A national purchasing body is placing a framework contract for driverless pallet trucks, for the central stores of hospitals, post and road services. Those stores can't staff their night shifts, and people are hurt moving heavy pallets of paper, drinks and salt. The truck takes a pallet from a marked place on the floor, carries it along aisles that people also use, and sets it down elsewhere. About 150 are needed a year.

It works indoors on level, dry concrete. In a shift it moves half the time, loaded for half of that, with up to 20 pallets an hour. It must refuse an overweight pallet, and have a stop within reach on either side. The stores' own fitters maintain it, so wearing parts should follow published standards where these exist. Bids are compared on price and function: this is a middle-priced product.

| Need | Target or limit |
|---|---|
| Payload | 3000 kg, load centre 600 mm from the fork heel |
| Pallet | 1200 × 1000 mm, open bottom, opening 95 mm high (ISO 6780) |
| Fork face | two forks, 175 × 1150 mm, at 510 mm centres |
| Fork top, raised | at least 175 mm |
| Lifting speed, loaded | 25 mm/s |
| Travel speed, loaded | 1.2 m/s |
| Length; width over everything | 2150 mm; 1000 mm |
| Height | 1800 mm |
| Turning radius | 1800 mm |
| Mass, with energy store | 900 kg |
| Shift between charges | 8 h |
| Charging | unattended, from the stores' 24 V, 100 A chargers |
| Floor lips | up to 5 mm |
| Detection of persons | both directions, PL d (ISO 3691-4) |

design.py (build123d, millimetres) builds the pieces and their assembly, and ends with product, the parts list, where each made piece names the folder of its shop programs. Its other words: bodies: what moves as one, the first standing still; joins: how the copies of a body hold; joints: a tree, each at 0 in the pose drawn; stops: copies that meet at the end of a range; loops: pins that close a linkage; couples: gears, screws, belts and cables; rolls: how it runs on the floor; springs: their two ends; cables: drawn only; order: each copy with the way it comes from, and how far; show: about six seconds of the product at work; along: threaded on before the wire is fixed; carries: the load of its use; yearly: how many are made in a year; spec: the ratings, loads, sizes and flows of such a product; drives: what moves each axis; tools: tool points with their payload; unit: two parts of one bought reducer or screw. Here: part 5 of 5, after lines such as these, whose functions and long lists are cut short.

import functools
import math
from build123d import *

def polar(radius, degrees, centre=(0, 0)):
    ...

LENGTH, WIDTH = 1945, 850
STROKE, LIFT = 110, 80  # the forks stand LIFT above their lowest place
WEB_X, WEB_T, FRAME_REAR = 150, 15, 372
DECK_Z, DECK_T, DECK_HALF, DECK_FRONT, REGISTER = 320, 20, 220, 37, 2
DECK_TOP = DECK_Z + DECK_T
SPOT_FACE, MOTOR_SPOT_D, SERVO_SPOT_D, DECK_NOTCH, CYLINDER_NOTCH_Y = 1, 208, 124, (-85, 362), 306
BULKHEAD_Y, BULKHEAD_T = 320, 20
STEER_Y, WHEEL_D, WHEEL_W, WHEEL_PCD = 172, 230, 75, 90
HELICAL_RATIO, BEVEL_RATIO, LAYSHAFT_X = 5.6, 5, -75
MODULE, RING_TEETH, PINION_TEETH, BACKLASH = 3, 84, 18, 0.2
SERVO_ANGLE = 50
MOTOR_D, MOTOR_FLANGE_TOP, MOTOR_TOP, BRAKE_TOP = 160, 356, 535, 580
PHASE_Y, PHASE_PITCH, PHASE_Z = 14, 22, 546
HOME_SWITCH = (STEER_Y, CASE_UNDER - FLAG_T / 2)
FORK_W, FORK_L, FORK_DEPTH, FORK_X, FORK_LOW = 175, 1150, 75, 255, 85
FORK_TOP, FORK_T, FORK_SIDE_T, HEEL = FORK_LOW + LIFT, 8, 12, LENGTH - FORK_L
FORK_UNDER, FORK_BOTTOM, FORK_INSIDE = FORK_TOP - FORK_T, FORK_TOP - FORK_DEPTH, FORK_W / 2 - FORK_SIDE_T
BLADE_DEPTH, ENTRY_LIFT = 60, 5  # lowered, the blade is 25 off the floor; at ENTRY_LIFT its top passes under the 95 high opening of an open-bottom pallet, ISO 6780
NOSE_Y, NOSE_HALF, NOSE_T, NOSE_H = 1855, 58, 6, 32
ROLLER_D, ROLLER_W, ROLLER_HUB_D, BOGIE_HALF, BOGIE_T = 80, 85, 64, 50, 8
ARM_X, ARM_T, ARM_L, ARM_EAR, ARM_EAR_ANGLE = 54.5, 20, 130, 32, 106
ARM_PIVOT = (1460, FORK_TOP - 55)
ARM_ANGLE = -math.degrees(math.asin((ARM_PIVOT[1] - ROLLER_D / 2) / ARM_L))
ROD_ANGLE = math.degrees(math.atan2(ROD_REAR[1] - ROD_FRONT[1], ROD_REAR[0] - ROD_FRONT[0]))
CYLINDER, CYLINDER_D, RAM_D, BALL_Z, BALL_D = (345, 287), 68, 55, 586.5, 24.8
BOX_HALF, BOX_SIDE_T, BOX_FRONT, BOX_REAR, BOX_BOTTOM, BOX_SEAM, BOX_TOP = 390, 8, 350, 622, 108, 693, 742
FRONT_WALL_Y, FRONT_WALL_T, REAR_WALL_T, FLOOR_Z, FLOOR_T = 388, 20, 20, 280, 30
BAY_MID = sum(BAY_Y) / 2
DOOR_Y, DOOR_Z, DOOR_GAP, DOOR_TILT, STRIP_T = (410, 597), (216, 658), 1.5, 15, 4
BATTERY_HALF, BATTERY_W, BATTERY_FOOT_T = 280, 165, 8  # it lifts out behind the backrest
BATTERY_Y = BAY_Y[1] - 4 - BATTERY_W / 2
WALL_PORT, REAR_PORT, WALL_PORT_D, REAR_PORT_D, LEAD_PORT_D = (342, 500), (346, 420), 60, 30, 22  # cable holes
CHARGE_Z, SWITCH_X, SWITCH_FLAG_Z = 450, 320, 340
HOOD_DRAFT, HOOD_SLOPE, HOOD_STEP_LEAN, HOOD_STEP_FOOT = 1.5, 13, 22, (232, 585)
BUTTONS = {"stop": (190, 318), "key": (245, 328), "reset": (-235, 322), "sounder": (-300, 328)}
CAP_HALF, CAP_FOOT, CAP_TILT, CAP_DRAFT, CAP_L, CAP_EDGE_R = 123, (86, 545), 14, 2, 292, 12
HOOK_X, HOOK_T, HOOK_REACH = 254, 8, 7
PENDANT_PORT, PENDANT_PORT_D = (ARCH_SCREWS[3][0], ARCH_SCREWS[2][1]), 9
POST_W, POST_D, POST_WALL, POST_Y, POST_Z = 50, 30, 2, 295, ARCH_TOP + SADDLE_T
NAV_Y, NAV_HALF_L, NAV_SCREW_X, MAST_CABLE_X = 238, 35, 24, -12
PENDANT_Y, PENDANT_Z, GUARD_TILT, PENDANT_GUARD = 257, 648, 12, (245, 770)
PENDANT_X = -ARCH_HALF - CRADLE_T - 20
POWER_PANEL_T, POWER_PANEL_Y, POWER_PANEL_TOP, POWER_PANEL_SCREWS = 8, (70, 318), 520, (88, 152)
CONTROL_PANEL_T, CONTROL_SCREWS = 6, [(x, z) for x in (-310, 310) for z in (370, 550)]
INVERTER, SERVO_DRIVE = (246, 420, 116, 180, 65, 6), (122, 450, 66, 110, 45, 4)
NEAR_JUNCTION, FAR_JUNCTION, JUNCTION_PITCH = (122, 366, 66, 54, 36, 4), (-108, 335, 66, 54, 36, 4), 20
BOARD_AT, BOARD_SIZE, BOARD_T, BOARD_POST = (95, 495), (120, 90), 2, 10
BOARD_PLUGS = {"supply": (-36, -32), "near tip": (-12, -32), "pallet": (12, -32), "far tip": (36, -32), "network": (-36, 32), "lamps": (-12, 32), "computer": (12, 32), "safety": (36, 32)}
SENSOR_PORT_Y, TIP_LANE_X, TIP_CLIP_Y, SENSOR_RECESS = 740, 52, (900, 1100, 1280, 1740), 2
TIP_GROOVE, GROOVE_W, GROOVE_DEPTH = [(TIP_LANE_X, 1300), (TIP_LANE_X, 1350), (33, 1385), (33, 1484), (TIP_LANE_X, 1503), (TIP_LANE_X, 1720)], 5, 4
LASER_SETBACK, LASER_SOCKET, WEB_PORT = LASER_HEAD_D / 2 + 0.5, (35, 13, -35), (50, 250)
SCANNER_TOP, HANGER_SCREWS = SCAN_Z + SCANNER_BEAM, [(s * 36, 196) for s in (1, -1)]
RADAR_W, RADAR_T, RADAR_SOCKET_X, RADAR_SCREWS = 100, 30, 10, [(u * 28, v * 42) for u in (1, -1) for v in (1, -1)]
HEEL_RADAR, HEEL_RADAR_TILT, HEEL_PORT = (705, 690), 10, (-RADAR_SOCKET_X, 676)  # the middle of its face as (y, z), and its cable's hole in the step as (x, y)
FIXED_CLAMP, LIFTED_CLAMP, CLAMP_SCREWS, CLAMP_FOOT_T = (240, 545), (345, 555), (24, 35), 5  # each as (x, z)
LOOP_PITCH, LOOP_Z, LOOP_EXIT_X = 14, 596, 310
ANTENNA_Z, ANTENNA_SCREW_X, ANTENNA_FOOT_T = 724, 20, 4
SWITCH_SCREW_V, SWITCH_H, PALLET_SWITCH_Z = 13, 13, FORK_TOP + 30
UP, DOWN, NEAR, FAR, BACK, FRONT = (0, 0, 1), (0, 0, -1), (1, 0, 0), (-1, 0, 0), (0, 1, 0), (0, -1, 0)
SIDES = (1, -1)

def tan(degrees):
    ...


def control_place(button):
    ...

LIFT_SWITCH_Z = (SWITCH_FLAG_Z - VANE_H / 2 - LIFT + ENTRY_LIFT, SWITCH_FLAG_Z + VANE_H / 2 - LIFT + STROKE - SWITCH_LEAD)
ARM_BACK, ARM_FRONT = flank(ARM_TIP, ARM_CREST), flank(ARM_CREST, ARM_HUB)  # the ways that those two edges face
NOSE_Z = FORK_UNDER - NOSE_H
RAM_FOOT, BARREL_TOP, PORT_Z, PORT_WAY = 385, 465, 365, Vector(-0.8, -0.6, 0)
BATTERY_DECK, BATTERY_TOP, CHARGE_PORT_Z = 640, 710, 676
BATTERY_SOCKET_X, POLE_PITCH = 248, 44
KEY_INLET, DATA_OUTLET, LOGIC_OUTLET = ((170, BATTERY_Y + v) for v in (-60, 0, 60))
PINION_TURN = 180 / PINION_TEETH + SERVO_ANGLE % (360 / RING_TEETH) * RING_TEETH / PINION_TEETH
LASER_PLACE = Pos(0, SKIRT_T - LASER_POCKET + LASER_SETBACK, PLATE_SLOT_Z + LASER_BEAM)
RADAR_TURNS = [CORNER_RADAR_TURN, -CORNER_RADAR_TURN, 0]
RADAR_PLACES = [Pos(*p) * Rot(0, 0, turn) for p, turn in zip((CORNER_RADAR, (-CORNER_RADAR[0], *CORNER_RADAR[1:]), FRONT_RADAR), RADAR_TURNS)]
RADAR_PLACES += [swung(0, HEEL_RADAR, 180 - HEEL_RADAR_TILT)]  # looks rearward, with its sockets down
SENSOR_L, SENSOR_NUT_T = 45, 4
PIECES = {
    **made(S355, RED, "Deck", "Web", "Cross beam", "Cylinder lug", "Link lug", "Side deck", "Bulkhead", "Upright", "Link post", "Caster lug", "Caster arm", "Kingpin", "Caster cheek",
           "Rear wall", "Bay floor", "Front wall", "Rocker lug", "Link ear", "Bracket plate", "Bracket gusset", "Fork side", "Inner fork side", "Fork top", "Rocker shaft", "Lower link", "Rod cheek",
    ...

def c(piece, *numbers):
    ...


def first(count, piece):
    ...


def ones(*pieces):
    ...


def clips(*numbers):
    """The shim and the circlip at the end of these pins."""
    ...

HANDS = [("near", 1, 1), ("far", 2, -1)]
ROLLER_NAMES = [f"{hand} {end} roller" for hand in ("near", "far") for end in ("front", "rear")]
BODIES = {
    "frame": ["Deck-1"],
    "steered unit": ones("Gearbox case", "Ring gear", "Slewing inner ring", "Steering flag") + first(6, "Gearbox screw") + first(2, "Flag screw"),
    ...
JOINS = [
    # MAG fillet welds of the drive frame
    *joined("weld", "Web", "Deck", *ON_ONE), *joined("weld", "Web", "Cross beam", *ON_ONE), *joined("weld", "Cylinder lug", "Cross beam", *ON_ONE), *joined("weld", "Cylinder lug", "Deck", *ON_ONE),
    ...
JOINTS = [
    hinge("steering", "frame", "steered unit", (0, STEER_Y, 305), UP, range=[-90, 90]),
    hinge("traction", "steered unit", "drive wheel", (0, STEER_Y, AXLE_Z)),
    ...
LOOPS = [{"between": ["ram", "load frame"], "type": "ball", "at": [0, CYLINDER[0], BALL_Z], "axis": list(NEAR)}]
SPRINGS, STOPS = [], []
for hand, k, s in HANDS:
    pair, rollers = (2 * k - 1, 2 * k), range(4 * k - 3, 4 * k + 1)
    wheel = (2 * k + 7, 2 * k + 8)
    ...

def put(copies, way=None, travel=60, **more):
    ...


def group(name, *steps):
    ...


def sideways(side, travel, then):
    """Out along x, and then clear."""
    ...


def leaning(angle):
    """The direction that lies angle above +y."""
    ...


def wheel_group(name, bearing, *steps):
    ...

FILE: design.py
def caster_steps(hand, k, s):
    out, wheel = (s, 0, 0), 2 * k + 7
    return [
        group(f"{hand} caster fork", put(f"Kingpin-{k}"), put(c("Caster cheek", 2 * k - 1, 2 * k), DOWN)),
        wheel_group(f"{hand} caster wheel", wheel, put(f"Caster hub-{k}"), put(f"Caster tread-{k}", in_place="poured")),
        group(f"{hand} caster", put(f"Caster arm-{k}"), put(f"Caster bush-{k}", NEAR, 40),
              put([f"Swivel inner ring-{k}", f"Swivel outer ring-{k}"], DOWN, 45),
              put(f"@{hand} caster fork", DOWN), put(f"End washer-{k + 1}", UP), put(f"End screw-{k + 1}", UP), put(f"@{hand} caster wheel", DOWN, 120),
              put(c("Bearing spacer", wheel, wheel + 1), DOWN, 80), put(f"Caster axle-{k}", (-s, 0, 0), 80), *(put(n, out, 15) for n in clips(k + 6)),
              put(f"Bump sleeve-{k}", UP), put(f"Caster spring-{k}", UP)),
        put(f"@{hand} caster", DOWN, 200), put(f"Caster pin-{k}", path=sideways(-s, 70, (0, 0, -130))), *(put(n, path=sideways(s, 10, (0, 0, -130))) for n in clips(k + 8)),
        put(f"Droop screw-{k}", UP, 120), put(f"Droop nut-{k}", DOWN, 130),
    ]


def fork_steps(hand, k, s):
    """One fork's rod, roller arm and bogie."""
    a, b, rod_way, eye_way, set_way = 2 * k - 1, 2 * k, leaning(ROD_ANGLE), leaning(ROD_ANGLE + 180), leaning(ARM_ANGLE + ARM_BACK)
    return [
        *(wheel_group(ROLLER_NAMES[n - 1], 2 * n - 1, put([f"Roller hub-{n}", f"Roller tread-{n}"])) for n in (a, b)),
        *(group(f"bogie plate {n}", put(f"Bogie plate-{n}"), put(f"Bogie bush-{n}", NEAR, 20)) for n in (a, b)),
        group(f"{hand} bogie", put(f"@bogie plate {b}"), put(c("Roller axle", a, b), NEAR, 20), put(c("Bearing spacer", 2 * a, 2 * b), NEAR, 110),
              *(put("@" + ROLLER_NAMES[n - 1], NEAR, 110) for n in (a, b)), put(c("Bearing spacer", 2 * a - 1, 2 * b - 1), NEAR, 20), put(f"@bogie plate {a}", NEAR, 20)),
        *(group(f"arm plate {n}", put(f"Roller arm-{n}"), put([f"Ear bush-{n}", f"Arm bush-{n}"], NEAR, 30), put(c("Grease nipple", 2 * n - 1, 2 * n), leaning(ARM_ANGLE + ARM_FRONT), 15)) for n in (a, b)),
        group(f"{hand} eye", put(f"Rod eye-{k}"), put(f"Rod socket-{a}", rod_way, 20), put(f"Rod bush-{k}", NEAR, 40), put(f"Grease nipple-{k + 8}", eye_way, 15)),
        group(f"{hand} rod", put(f"Push rod-{k}"), put(f"Rod socket-{b}", eye_way, 20), put(f"Adjuster stud-{k}", eye_way, 40), put(f"Adjuster nut-{b}", eye_way, 70), put(f"Adjuster nut-{a}", eye_way, 50),
              put(f"@{hand} eye", eye_way, 40), put(f"Ear pin-{k}", NEAR, 140), put(c("Ear screw", a, b), eye_way, 45), put(f"@arm plate {b}", FAR, 30),
              put(f"Cross pin-{k}", FAR, 160), put(f"@{hand} bogie", path=[[135, 0, 0]]), put(f"@arm plate {a}", NEAR, 30), put(c("Bogie screw", a, b), set_way, 25), put(c("Bogie nut", a, b), set_way, 15),
              put(f"Flush nipple-{a}", NEAR, 15), put(f"Flush nipple-{b}", FAR, 15)),
        put(f"@{hand} rod", DOWN, 200), put(c("Arm shim", a, b), DOWN, 120), put(f"Arm pin-{k}", (-s, 0, 0), 190), put(f"Pin keeper-{k}", FRONT, 20), put(c("Keeper screw", a, b), (-s, 0, 0), 25),
        put(f"Shim 25-{k + 1}", path=sideways(-s, 5, (0, 0, -60))), put(f"Rod pin-{k}", path=sideways(-s, 70, (0, 0, -60))), put(f"Circlip 25-{k + 1}", path=sideways(s, 5, (0, 0, -60))),
    ]


def each_side(piece, travel=60, inward=False, numbers=((1,), (2,))):
    return [put(c(piece, *n), (-s if inward else s, 0, 0), travel) for s, n in zip(SIDES, numbers)]


DECK_NORMAL = leaning(90 + HOOD_DRAFT)
ORDER = [
    put("Deck-1"), put(first(2, "Web"), DOWN), put("Cross beam-1", BACK), put(first(2, "Cylinder lug"), BACK), put(first(2, "Link lug"), BACK), put("Front rail-1", FRONT),
    *each_side("Side deck"), put(first(4, "Caster lug"), DOWN), put("Near skirt-1", NEAR, 160), put("Far skirt-1", FAR, 160),
    put(first(2, "Bulkhead"), BACK), put(first(2, "Upright"), UP, 240), *each_side("Arch seat"), put(first(4, "Link post"), UP), put(first(2, "Radar plate"), UP),
    *each_side("Guard spacer"), *each_side("Guard shoe"), *each_side("Guard screw", 45, True, ((1, 2), (3, 4))), put(first(2, "Guard buffer"), FRONT, 30),
    put(c("Long collar", 5, 6), FRONT, 30), put(first(2, "Buffer screw"), FRONT, 30), put(c("Loop clamp", 1, 2), BACK), put(first(4, "Loop clamp screw"), BACK, 30),
    put("Lead grommet-1", NEAR, 20), put("Limit switch-1", FAR), put(c("Switch screw", 1, 2), FAR), put(c("Limit switch", 2, 3), BACK), put(c("Switch screw", 3, 4, 5, 6), BACK),

    group("drive unit", put(ones("Gearbox case", "Gearbox input", "Gearbox layshaft", "Gearbox output")), put("Drive wheel-1", NEAR, 80), put(first(5, "Wheel screw"), NEAR), put("Ring gear-1", UP),
          put(ones("Slewing inner ring", "Slewing outer ring"), UP), put(first(6, "Gearbox screw"), UP, 80), put("Steering flag-1", (*polar(1, -45), 0), 90), put(first(2, "Flag screw"), DOWN, 40),
          put("Coupling hub-1", UP), put("Coupling sleeve-1", UP)),
    group("traction motor", put(ones("Traction stator", "Traction rotor", "Traction brake", "Traction encoder")), put("Coupling hub-2", DOWN, 40), put("Coupling screw-1", NEAR, 15)),
    put("@drive unit", DOWN, 330), put(first(6, "Slewing screw"), UP), put("@traction motor", UP, 420),
    put(first(4, "Motor screw"), UP), put("Stop pin-1", FAR), put("Stop pin-2", BACK, 70),
    group("steering servo", put(ones("Steering reducer", "Steering motor", "Steering shaft")), put("Pinion key-1", (*polar(1, SERVO_ANGLE + PINION_TURN), 0), 15)),
    put("@steering servo", UP, 400), put(first(4, "Servo screw"), UP, 40), put("Pinion-1", DOWN, 260), put("End washer-1", DOWN, 260), put("End screw-1", DOWN, 260),
    put(ones("Cylinder barrel", "Cylinder ram"), BACK, 90), put("Cylinder pin-1", path=sideways(1, 120, (0, 70, 0))),
    *(put(n, path=sideways(-1, 10, (0, 60, 0))) for n in ones("Shim 25", "Circlip 25")),
    group("safety laser", put("Laser hanger-1"), put("Safety laser-1", BACK), put(first(4, "Scanner screw"), FRONT, 25)), put("@safety laser", BACK), put(first(2, "Hanger screw"), BACK, 40),
    *(step for hand, k, s in HANDS for step in (group(f"{hand} upper link", put(f"Upper link-{k}"), put(c("Link bush", k + 2, k + 4), NEAR, 30)), put(f"@{hand} upper link", UP, 80))),
    *(put(f"Link pin-{k + 2}", path=sideways(-s, 62, (0, 0, 40))) for _, k, s in HANDS), *(put(n, (s, 0, 0), 15) for _, k, s in HANDS for n in clips(k + 2)),

    group("load frame",
          put("Rear wall-1"), put("Bay floor-1", FRONT), put(first(2, "Fork side") + first(2, "Inner fork side"), BACK, 140), put(first(2, "Fork top"), UP, 200), put(first(2, "Fork nose"), DOWN),
          put("Step floor-1", UP), put("Step shell-1", BACK), put("Step wall-1", BACK), put("Heel bracket-1", UP),
          group("front wall", put("Front wall-1"), put(first(4, "Link ear"), FRONT), put("Bracket plate-1", FRONT), put(first(2, "Bracket gusset"), FRONT, 90)),
          put("@front wall", FRONT), group("near side", put("Near side-1"), put("Door strip-2", FAR)), put("@near side", NEAR), put("Far side-1", FAR),
          *each_side("Top rail"), put(first(2, "Wall grommet"), FRONT, 30), put(first(2, "Trunk grommet"), BACK, 30), put(c("Lead grommet", 2, 3, 4), UP, 20), put("Step grommet-1", DOWN, 20),
          put(first(8, "Cable clip"), DOWN, 80), put(c("Loop clamp", 3, 4), FRONT), put(c("Loop clamp screw", 5, 6, 7, 8), FRONT, 30), put("Antenna-1", BACK), put(first(2, "Antenna screw"), BACK, 30),
          put("Flag shim-1", FRONT), put("Switch flag-1", FRONT), put(first(2, "Flag bolt"), FRONT, 30),
          *(group(f"{hand} rocker lug", put(f"Rocker lug-{k}"), put(f"Shaft bush-{k}", NEAR, 40)) for hand, k, _ in HANDS),
          group("rocker", put("Rocker shaft-1"), *each_side("Lower link", 200), *each_side("Rod cheek", 110, numbers=((2,), (4,))), *each_side("Rod cheek", 60, numbers=((1,), (3,))),
                *each_side("Link bush", 30), *each_side("Thrust ring", 50), *(put(f"@{hand} rocker lug", (s, 0, 0), 40) for hand, _, s in HANDS)),
          put("@rocker", DOWN, 200), put(first(4, "Lug screw"), FRONT, 105),
          *(step for hand in HANDS for step in fork_steps(*hand))),
    put("@load frame", BACK, 150), *each_side("Link pin", 65), *(put(n, path=sideways(-s, 10, (0, 0, -100))) for _, k, s in HANDS for n in clips(k)),
    *(put(f"Link pin-{k + 4}", path=sideways(-s, 62, (0, 0, 250))) for _, k, s in HANDS), *(put(n, (s, 0, 0), 15) for _, k, s in HANDS for n in clips(k + 4)),
    put("Ball cap-1", UP), put(first(4, "Ball cap screw"), UP), *(step for hand in HANDS for step in caster_steps(*hand)),
    put(ones("Near stay", "Far stay"), UP, 360), put(first(4, "Stay screw"), UP, 40), put("Junction box-2", UP, 360), put(c("Module screw", 13, 14), UP, 360),
    put("Power unit-1", UP, 460), put(first(4, "Power unit screw"), UP, 40),
    group("power panel", put("Power panel-1"), put(ones("Traction inverter", "Steering drive", "Main contactor", "Main fuse", "Branch fuses", "Junction box"), NEAR),
          put(first(2, "Inverter screw") + first(6, "Contactor screw") + c("Module screw", 1, 2, 11, 12), NEAR, 90)),
    put("@power panel", UP, 460), put(first(2, "Power panel screw"), NEAR, 40), put("Radar bridge-1", UP, 360), put(first(2, "Bridge screw"), UP, 30),
    *(put(names, (*polar(1, turn - 90), 0), 50) for k, turn in enumerate(RADAR_TURNS) for names in (c("Safety radar", k + 1), c("Radar screw", *range(4 * k + 1, 4 * k + 5)))),
    group("control panel", put("Control panel-1"), put(ones("Navigation computer", "Safety controller", "Network unit", "Converter") + first(4, "Board post"), BACK),
          put(c("Module screw", *range(3, 11)), BACK, 90), put("IO board-1", BACK), put(first(4, "Board screw"), BACK)),
    *(put(names, leaning(-HEEL_RADAR_TILT), 50) for names in (c("Safety radar", 4), c("Radar screw", 13, 14, 15, 16))),
    put("@control panel", BACK, 180), put(first(4, "Control panel screw"), BACK, 180), put(first(3, "Photo sensor"), BACK), put(first(3, "Sensor nut"), path=[[0, -SENSOR_L, 0], [0, 0, -110]]),
    put("Service cover-1", BACK), put(first(4, "Service screw"), BACK, 20),
    put("Charging contacts-1", FAR), put(first(2, "Contact screw"), FAR, 30),
    group("door", put("Door-1"), put("Door strip-1", FAR)),
    put("@door", turn={"at": [BOX_HALF, 0, DOOR_Z[0]], "axis": list(BACK), "angle": DOOR_TILT}, path=[[4, 0, 15], [60, 0, 0]]),
    put(ones("Paddle latch", "Latch bolt"), path=[[0, 0, -19], [40, 0, 0]]), put(first(4, "Latch screw"), NEAR, 20),
    put(c("Cover pad", 3, 4), BACK, 20), *each_side("Cover pad", 20),
    group("hood", put("Hood-1"), put("Control plate-1", DECK_NORMAL), put(ones("Stop button", "Key switch", "Reset button", "Sounder") + first(2, "Control plate screw"), DECK_NORMAL),
          put(first(4, "Control nut") + first(2, "Control plate nut"), tuple(-v for v in DECK_NORMAL), 50)),
    put("@hood", FRONT, 400), *each_side("Long collar", 30), *each_side("Cover screw", 30), group("cap", put("Cap-1"), put("Insert tape-1", UP, 20), put("Cap insert-1", UP, 20)), put("@cap", UP, 180),
    *(put(c(piece, 2 * k - 1, 2 * k), (s, 0, tan(CAP_DRAFT)), 20) for piece in ("Short collar", "Cap screw") for _, k, s in HANDS),
    group("front plate", put("Front plate-1"), put("Laser bracket-1", BACK), put("Obstacle laser-1", BACK), put(first(2, "Laser screw"), DOWN, 30)),
    put("@front plate", FRONT), put(first(4, "Front plate screw"), FRONT, 30),

    group("arch liner", put("Arch liner-1"), put(first(2, "Saddle spacer"), UP)),
    group("arch", put("Arch-1"), put("Arch cheek-1", FRONT), put("@arch liner", BACK, 110), put("Arch cheek-2", BACK), put(first(2, "Leg rib") + first(2, "Foot cheek"), FRONT),
          put(first(2, "Cover lug") + first(2, "Strip lug"), FRONT), put(first(2, "Backrest bracket"), BACK, 110), put("Backrest-1", BACK), put("Pendant cradle-1", FAR)),
    put("@arch", FRONT, 450), *each_side("Arch screw", 40, numbers=((1, 2, 3, 4), (5, 6, 7, 8))), put("Cross strip-1", FRONT, 100), put(first(2, "Strip screw"), UP, 25),
    put(ones("Near leg cover", "Far leg cover"), FRONT, 100), put(first(4, "Leg cover screw"), FRONT, 20),
    group("saddle", put("Saddle-1"), put(first(2, "Post strap"), UP), put("Post gusset-1", UP)), put("@saddle", UP), put(first(2, "Saddle screw"), UP), put(first(2, "Saddle nut"), DOWN, 25),
    group("head housing", put("Head housing-1"), put("Head end-1", FRONT), put("Head end-2", BACK)),
    group("mast", put("Post-1"), put(first(2, "Post sleeve"), FRONT), put("Post collar-1", UP), put("Head plate-1", UP), put("Head gusset-1", FRONT), put("Navigation laser-1", UP),
          put(first(2, "Navigation screw"), DOWN, 20), put("@head housing", UP), put(first(4, "Head screw"), DOWN, 20), put(first(4, "Mast nut"), UP, 20)),
    put("@mast", UP, 80), put(first(2, "Post screw"), FRONT), put(c("Mast nut", 5, 6), BACK, 20),
    put("Cord grip-1", FAR, 15), put("Pendant guard-1", FAR), put(first(2, "Pendant guard screw"), FAR), put(ones("Pendant", "Pendant button", "Pendant boot"), FAR),
    put("Battery-1", path=[[0, 0, 480], [0, 300, 0]]), put(first(4, "Battery screw"), UP, 480),
    group("lid", put("Lid-1"), put(first(2, "Lid hook"), DOWN)), put("@lid", path=[[0, HOOK_REACH + 2, 0], [0, 0, 45], [0, 260, 0]]), put(c("Long collar", 3, 4), BACK, 30), put(c("Cover screw", 3, 4), BACK, 30),
]


def lead(d, colour, *stretches):
    """A cable along stretches (body, corner, corner, ...), bent to over three diameters; between two stretches it hangs free."""
    through = []
    for body, *corners in stretches:
        spots = [Vector(*corner) for corner in corners]
        runs = [(b - a).normalized() for a, b in zip(spots, spots[1:])]
        marks = [(spots[0], runs[0])]
        for spot, before, after in zip(spots[1:], runs, runs[1:]):
            reach = 3.15 * d * tan(before.get_angle(after) / 2)
            marks += [(spot - before * reach, before), (spot + after * reach, after)]
        through += [[body, [round(v, 2) for v in spot], [round(v, 4) for v in way]] for spot, way in marks + [(spots[-1], runs[-1])]]
    return {"d": d, "finish": f"{colour} rubber", "through": through}


def near_socket(column, row, out):
    """From a place out in front of the near junction box into one of its sockets."""
    y, z = NEAR_JUNCTION[0] + column * JUNCTION_PITCH, NEAR_JUNCTION[1] + row * JUNCTION_PITCH
    return (out, y, z), (DECK_HALF + POWER_PANEL_T + NEAR_JUNCTION[4] + 10, y, z)


def far_socket(column, row, height):
    x, y = FAR_JUNCTION[0] + column * JUNCTION_PITCH, FAR_JUNCTION[1] + row * JUNCTION_PITCH
    return (x, y, height), (x, y, DECK_TOP + FAR_JUNCTION[4] + 10)


def board_plug(name, out):
    u, v = BOARD_PLUGS[name]
    x, z = BOARD_AT[0] - u, BOARD_AT[1] + v
    return (x, out, z), (x, BOX_REAR + CONTROL_PANEL_T + BOARD_POST + BOARD_T + 8, z)


def from_control(button, height):
    return tuple((control_place(button) * Pos(0, 0, -42)).position), (*BUTTONS[button], height)


def from_laser(x):
    socket = (LASER_PLACE * Pos(*LASER_SOCKET)).position
    return socket, (x, socket.Y, socket.Z)

def radar_socket(number, side, height):
    """From a place above a radar into one of its sockets."""
    socket = (RADAR_PLACES[number - 1] * Pos(side * RADAR_SOCKET_X, RADAR_T / 2, RADAR_W / 2 + 8)).position
    return (socket.X, socket.Y, height), socket


def from_tip(side):
    x, z, y = side * FORK_X, NOSE_Z + NOSE_H / 2, SENSOR_PORT_Y
    lane, clipped, potted, (_, front), (_, rear) = x + TIP_LANE_X, FORK_UNDER - 2, FORK_UNDER + 2, TIP_GROOVE[0], TIP_GROOVE[-1]
    groove = [(lane, rear - 5, clipped), (lane, rear - 25, potted), *((x + u, v, potted) for u, v in TIP_GROOVE[-2:0:-1]), (lane, front + 25, potted), (lane, front + 5, clipped)]
    return (x, LENGTH - SENSOR_RECESS - SENSOR_L, z), (x, 1860, z), (lane, 1760, clipped), *groove, (lane, 880, clipped), (x, 800, clipped), (x, y + 26, clipped), (x, y, FORK_TOP + 10), (x, y, 375)


def over_lift(side, lane, bay, hood):
    """A cable from the corners in the bay, through the front wall, over its loop and on to the corners under the hood. lane: (outer, rear), each 0 or 1.
    The loop is an upturned U that rolls between a clamp on each frame, with its bend unchanged, through the whole stroke."""
    outer, rear = lane
    spread, out = (outer - 0.5) * LOOP_PITCH, (1 + rear) * LOOP_PITCH
    rising, falling = (side * (LIFTED_CLAMP[0] + spread), FRONT_WALL_Y - 3 * LOOP_PITCH + out), (side * (FIXED_CLAMP[0] - spread), BULKHEAD_Y + BULKHEAD_T + out)
    level, z = WALL_PORT[1] - 9 + rear * LOOP_PITCH, hood[0][2]
    return (LIFTED, *bay, (rising[0], bay[-1][1], level), (*rising, level), (*rising, LOOP_Z)), (FIXED, (*falling, LOOP_Z), (*falling, z), (side * LOOP_EXIT_X, falling[1], z), *hood)


FIXED, LIFTED = "frame", "load frame"
PLUS_Y, MINUS_Y, POLE_Z = BATTERY_Y + POLE_PITCH / 2, BATTERY_Y - POLE_PITCH / 2, BATTERY_DECK + 16

# Rails. B+, 24 V, 250 A: battery socket, main fuse, main contactor, inverter, and back to the socket (35 mm2).
#        Branches, from the inverter's studs to the fuse block (16 mm2): pump, 80 A (2 x 10 mm2); steering drive, 30 A (2 x 4 mm2).
#        Charge, 24 V, 100 A: contacts to the battery's charging socket (25 mm2); its relay keeps them dead until the charger answers.
#        Logic, 24 V, 6 A: the battery's fused outlet, converter, IO board, then computer, safety controller, network unit and, by the two trunks, the junction boxes.
# Key: its own lead to the battery's management board, whose main relay cuts B+ and the logic outlet. The board reports its charge to the computer by CAN.
# Traction motor: inverter, three phase cables. Its brake and encoder: the inverter's brake output and encoder input, one cable; the encoder's safe channel goes to the far junction box.
# Steering motor and encoder: steering drive, one hybrid cable; the drive sends the safe angle by CAN, and the safety controller checks it against the homing switch at each pass.
# Near trunk and junction box: contactor coil, inverter and steering drive (CAN, safe torque off), stop button, homing and lift switches, obstacle laser.
# Far trunk and junction box: pendant and its stop button, reset, safe channel of the traction encoder, pump starter, lowering valve, load pressure sensor, safety laser and the radars' bus.
# Lamp and sounder: outputs of the IO board, by their own lead to the far junction box. Tip and pallet sensors: inputs of the IO board.
# Navigation laser and antenna: each its own lead to the network unit, and on to the computer by Ethernet.
# Hood first, three safety radars on one bus guard 103 degrees to each side, which takes in both corners and full lock; the obstacle laser in the front plate's slot sees 52, and isn't safety rated.
# The front radar looks over what lies low and near, so its field is 1500 long at every speed; the obstacle laser's stop field covers the floor under that beam, and the truck starts only when both are clear.
# Forks first, the safety laser on the drive frame guards the way from under the raised forks and their load. The truck travels only at full lift.
# It lowers only to enter or leave a pallet, at ENTRY_LIFT and 0.3 m/s, with the tip sensors on and lamp and sounder going.
# On the way in, the radar above the fork heels, on the safety controller's second radar bus, guards up to a line short of the pallet.
# The safety controller picks the fields by speed and steering angle, allows 0.3 m/s with the forks leading, and refuses a lift over the rated load.
# Either stop button, a field of a radar or the safety laser, or the obstacle laser's stop field makes it open the contactor; the brake then drops.
# The cables of the loops are of the kind made for energy chains.
CABLES = [
    lead(12, "red", *over_lift(1, (1, 0), [(BATTERY_SOCKET_X, PLUS_Y, POLE_Z), (352, PLUS_Y, POLE_Z)], [(343, 268, 472), (343, 268, 253), (304, 268, 253)])),
    lead(12, "black", *over_lift(1, (1, 1), [(BATTERY_SOCKET_X, MINUS_Y, POLE_Z), (352, MINUS_Y, POLE_Z)], [(LOOP_EXIT_X, 285, 455), (302, 285, 357)])),
    lead(12, "red", (FIXED, (297, 197, 253), (297, 157, 253))),
    lead(12, "red", (FIXED, (300, 157, 279), (300, 211, 279), (300, 211, 343))),
    lead(8, "red", (FIXED, (301, 218, 352), (301, 250, 352), (301, 250, 300), (269, 250, 300))),
    lead(8, "black", (FIXED, (301, 285, 343), (301, 285, 300), (269, 285, 300))),
    lead(8, "black", (FIXED, (261, 189, 288), (261, 162, 288), (300, 166, 350), (314, 176, 450), (314, 122, 450), (287, 122, 450))),
    lead(12, "black", (FIXED, (261, 189, 312), (261, 170, 314), (237, 110, 316), (237, 56, 316), (237, 56, 430), (130, 76, 505), (-130, 76, 505), (-280, 60, 470), (-280, 104, 470))),
    *(lead(10, colour, (LIFTED, (-370, y, CHARGE_Z), (-330, y, CHARGE_Z), (-330, y, CHARGE_PORT_Z), (-BATTERY_HALF - 14, y, CHARGE_PORT_Z)))
      for colour, y in (("red", BAY_MID + POLE_PITCH / 2), ("black", BAY_MID - POLE_PITCH / 2))),
    lead(12, "black", (FIXED, PORT_WAY * 44 + (0, CYLINDER[0], PORT_Z), PORT_WAY * 96 + (0, CYLINDER[0], PORT_Z), (-270, 287, 360), (-270, 248, 360))),  # hydraulic hose

    *(lead(10, "orange", (FIXED, (301, INVERTER[0] + v, 497), (301, INVERTER[0] + v, PHASE_Z), (130, STEER_Y + PHASE_Y + v, PHASE_Z), (MOTOR_D / 2, STEER_Y + PHASE_Y + v, PHASE_Z)))
      for v in (-PHASE_PITCH, 0, PHASE_PITCH)),
    lead(6, "green", (FIXED, (307, 210, 435), (328, 210, 435), (328, 210, 562), (85, 222, 562), (85, 222, 650), (0, STEER_Y, 650), (0, STEER_Y, 622))),
    lead(4, "black", (FIXED, (-44, STEER_Y, BRAKE_TOP), (-44, STEER_Y, 600), (-29, STEER_Y, 600))),
    lead(5, "green", (FIXED, (0, STEER_Y + 29, 600), (0, 250, 600), (-88, 290, 560), *far_socket(1, -1, 520))),
    lead(8, "orange", (FIXED, (287, 138, 490), (315, 138, 490), (315, 180, 530), (175, 180, 530), (160, 237.4, 486), (130.5, 262.2, 486))),

    lead(10, "grey", *over_lift(1, (0, 0), [(-18, 712, 434), (-18, 750, 434), (341, 750, 415), (341, 450, 415)], [(329, 248, 490), (329, 248, 366), *near_socket(1, 0, 335)])),
    lead(5, "grey", *over_lift(1, (0, 1), [(*KEY_INLET, 660), (*KEY_INLET, 700), (338, KEY_INLET[1], 700)], [(LOOP_EXIT_X, 310, 507), (LOOP_EXIT_X, 310, 615), *from_control("key", 615)[::-1]])),
    lead(5, "grey", (FIXED, (307, 210, 400), (325, 210, 400), *near_socket(1, 1, 325))),
    lead(5, "grey", (FIXED, (287, 116, 416), (306, 116, 416), *near_socket(-1, 1, 306))),
    lead(5, "grey", (FIXED, (296, 130, 255), (296, 130, 300), *near_socket(0, -1, 296))),
    lead(4, "grey", (FIXED, (WEB_X, *HOME_SWITCH), (195, *HOME_SWITCH), (195, 34, HOME_SWITCH[1]), (252, 34, HOME_SWITCH[1]), (252, 34, 376), (292, 42, 376), (332, 95, 376), *near_socket(0, 0, 332))),
    lead(4, "grey", (FIXED, (SWITCH_X, 340, LIFT_SWITCH_Z[0]), (SWITCH_X, 295, LIFT_SWITCH_Z[0]), (SWITCH_X, 295, 310), (SWITCH_X, 142, 310), *near_socket(1, -1, SWITCH_X))),
    lead(4, "grey", (FIXED, (SWITCH_X, 340, LIFT_SWITCH_Z[1]), (SWITCH_X, 300, LIFT_SWITCH_Z[1]), (336, 255, 346), *near_socket(-1, -1, 336))),
    lead(5, "yellow", (FIXED, *from_control("stop", 605), (343, 252, 605), (343, 245, 470), (335, 122, 470), *near_socket(0, 1, 335))),
    lead(5, "yellow", (FIXED, *from_laser(70), (125, WEB_PORT[0], 144), (125, *WEB_PORT), (190, *WEB_PORT), (238, 38, WEB_PORT[1]), (238, 38, 300), (250, 48, 366), (292, 50, 366), *near_socket(-1, 0, 322))),

    lead(10, "grey", *over_lift(-1, (1, 0), [(-62, 712, 434), (-62, 756, 434), (-110, 756, 421), (-351, 756, 421), (-351, 448, 421)], [(-295, 268, 470), (-295, 268, 562), (-170, 272, 562), *far_socket(0, -1, 562)])),
    lead(5, "grey", *over_lift(-1, (0, 0), [*board_plug("lamps", 700)[::-1], (107, 700, 575), (-300, 735, 575), (-340, 735, 417), (-340, 438, 417)], [(-275, 300, 490), (-275, 300, 548), (-190, 300, 548), *far_socket(0, 1, 548)])),
    lead(5, "grey", (FIXED, (-290, 104, 355), (-290, 85, 355), (-224, 85, 355), (-224, 272, 380), (-224, 272, 538), *far_socket(-1, -1, 538))),
    lead(6, "black", (FIXED, (PENDANT_X, PENDANT_Y, PENDANT_Z - 36), (PENDANT_X, PENDANT_Y, 330), (PENDANT_X, PENDANT_PORT[0] + 2, 330), (PENDANT_X, *PENDANT_PORT), (-280, *PENDANT_PORT), (-200, 305, 587),
                      *far_socket(0, 0, 587))),
    lead(5, "yellow", (FIXED, (0, 405, SCANNER_TOP + 10), (0, 405, 165), (DECK_NOTCH[0], 368, 165), (DECK_NOTCH[0], 368, 420), *far_socket(-1, 1, 420))),
    lead(5, "yellow", (FIXED, *radar_socket(2, -1, 402)[::-1], (-222, 86, 402), (-222, 258, 402), (-222, 258, 528), (-142, 325, 528), (-98, 325, 528), *far_socket(1, 0, 490))),
    lead(5, "yellow", (FIXED, *radar_socket(2, 1, 390)[::-1], (-200, 62, 420), (-80, 67, 488), *radar_socket(3, -1, 488))),
    lead(5, "yellow", (FIXED, *radar_socket(3, 1, 488)[::-1], (80, 67, 488), (200, 44, 410), (255, 42, 400), *radar_socket(1, -1, 400))),
    lead(5, "yellow", (LIFTED, *((RADAR_PLACES[3] * Pos(-RADAR_SOCKET_X, RADAR_T / 2, RADAR_W / 2 + out)).position for out in (8, 32)), (*HEEL_PORT, 545), (-62, 735, 545), (-62, 735, 506), (-62, 712, 506))),
    lead(5, "grey", (FIXED, *from_control("reset", 622), (-170, 335, 598), *far_socket(1, 1, 598))),
    lead(5, "grey", (FIXED, *from_control("sounder", 610), (-220, 335, 576), *far_socket(-1, 0, 576))),

    lead(6, "blue", *over_lift(-1, (1, 1), [(67, 677, 386), (67, 712, 386), (-290, 712, 386), (-341, 700, 425), (-341, 462, 425)],
                               [(-325, 300, 452), (-325, 300, 625), (-404, 300, 625), (-404, 300, 700), (-404, 322, 780), (-407, 322, 1180), (-407, 305, 1280), (-378, 305, 1309), (-80, 305, 1309),
                                (MAST_CABLE_X, POST_Y, 1309), (MAST_CABLE_X, POST_Y, 1593), (MAST_CABLE_X, NAV_Y + NAV_HALF_L, 1593)])),
    lead(5, "black", (LIFTED, (0, 414, ANTENNA_Z - 12), (0, 414, 660), (-300, 414, 660), (-300, 414, 412), (-346, 414, 412), (-346, 660, 412), (-320, 700, 372), (85, 705, 360), (123, 705, 386),
                      (123, 677, 386))),
    lead(7, "grey", (LIFTED, (*LOGIC_OUTLET, 660), (*LOGIC_OUTLET, 700), (353, 570, 700), (353, 570, 426), (353, 715, 426), (257, 715, 428), (257, 682, 428))),
    lead(5, "blue", (LIFTED, (*DATA_OUTLET, 660), (*DATA_OUTLET, 700), (342, 555, 700), (342, 555, 427), (342, 660, 427), (320, 776, 460), (-260, 776, 460), (-260, 725, 424), (-260, 697, 424))),
    lead(6, "grey", (LIFTED, (213, 682, 428), (213, 705, 428), *board_plug("supply", 705))),
    lead(5, "grey", (LIFTED, (123, 677, 410), (123, 725, 410), (160, 725, 460), *board_plug("network", 725))),
    lead(6, "grey", (LIFTED, (-140, 697, 424), (-140, 740, 424), (-140, 768, 490), (-100, 765, 550), (60, 765, 550), *board_plug("computer", 730))),
    lead(6, "grey", (LIFTED, (-18, 712, 506), (-18, 735, 506), *board_plug("safety", 735))),
    lead(5, "blue", (LIFTED, (-180, 697, 424), (-180, 720, 424), (-140, 720, 400), (20, 720, 400), (67, 700, 410), (67, 677, 410))),
    lead(5, "blue", (LIFTED, (-220, 697, 424), (-220, 740, 424), (-180, 740, 470), (-62, 740, 470), (-62, 712, 470))),
    lead(3.5, "black", (LIFTED, *from_tip(1), (107, 735, 375), *board_plug("near tip", 735))),
    lead(3.5, "black", (LIFTED, *from_tip(-1), (-200, 728, 365), (59, 728, 365), *board_plug("far tip", 728))),
    lead(3.5, "black", (LIFTED, (0, HEEL - SENSOR_RECESS - SENSOR_L, PALLET_SWITCH_Z), (0, 735, PALLET_SWITCH_Z), (0, 735, 356), (83, 728, 356), *board_plug("pallet", 728))),
]


def lifted(height):
    """The lift at a height above its lowest place, with the bogies level on the floor."""
    swing = math.degrees(math.asin((ARM_PIVOT[1] - LIFT + height - ROLLER_D / 2) / ARM_L)) + ARM_ANGLE
    return {"lift": height - LIFT, "near bogie": round(swing, 1), "far bogie": round(swing, 1)}


product = {
    "name": "Autonomous pallet jack",
    "yearly": 150,
    "pieces": PIECES,
    "bodies": BODIES,
    "joins": JOINS,
    "joints": JOINTS,
    "loops": LOOPS,
    "stops": STOPS,
    "springs": SPRINGS,
    "couples": [
        {"follows": "pinion", "drive": "steering", "ratio": -RING_TEETH / PINION_TEETH, "between": ["Pinion-1", "Ring gear-1"]},
        {"follows": "layshaft", "drive": "traction", "ratio": -BEVEL_RATIO, "between": ["Gearbox layshaft-1", "Gearbox output-1"], "unit": True},
        {"follows": "traction rotor", "drive": "layshaft", "ratio": -HELICAL_RATIO, "between": ["Gearbox input-1", "Gearbox layshaft-1"], "unit": True},
    ],
    "drives": [
        {"joint": "traction", "by": ["Traction stator-1", "Traction rotor-1"], "rated": 200, "peak": 500, "speed": 598, "brake": True, "with": "steering"},
        {"joint": "steering", "by": ["Steering reducer-1", "Steering shaft-1"], "rated": 250, "peak": 600, "speed": 75},
        {"joint": "lift", "by": ["Cylinder barrel-1", "Cylinder ram-1"], "rated": 42700, "peak": 47500, "speed": 25, "brake": True},
    ],
    "rolls": {"along": list(FRONT), "driven_by": "traction",
              "wheels": [["traction", "Drive wheel-1"], *([name, f"Roller tread-{n + 1}"] for n, name in enumerate(ROLLER_NAMES)), *([f"{hand} caster wheel", f"Caster tread-{k}"] for hand, k, _ in HANDS)]},
    "tools": [{"on": f"Fork top-{k}", "at": [s * FORK_X, HEEL + 600, FORK_TOP], "payload_kg": 1500} for _, k, s in HANDS],
    "carries": [{"on": first(2, "Fork top"), "newtons": 29430}],
    "cables": CABLES,
    "order": ORDER,
    "show": [
        {"move": lifted(40), "seconds": 0.5}, {"move": lifted(0), "seconds": 0.4}, {"move": lifted(ENTRY_LIFT), "seconds": 0.2}, {"move": {"traction": -300}, "seconds": 1.2},
        *({"move": lifted(height), "seconds": 0.4} for height in (45, LIFT, STROKE)), {"move": {"traction": 200}, "seconds": 1.6},
        {"move": {"steering": 60}, "seconds": 0.6}, {"move": {"steering": -60}, "seconds": 0.9}, {"move": {"steering": 0, **lifted(LIFT)}, "seconds": 0.6},
    ],
    "spec": {"size": [None, LENGTH, None], "grams": 810000, "volts": 24, "run_hours": 8},
}
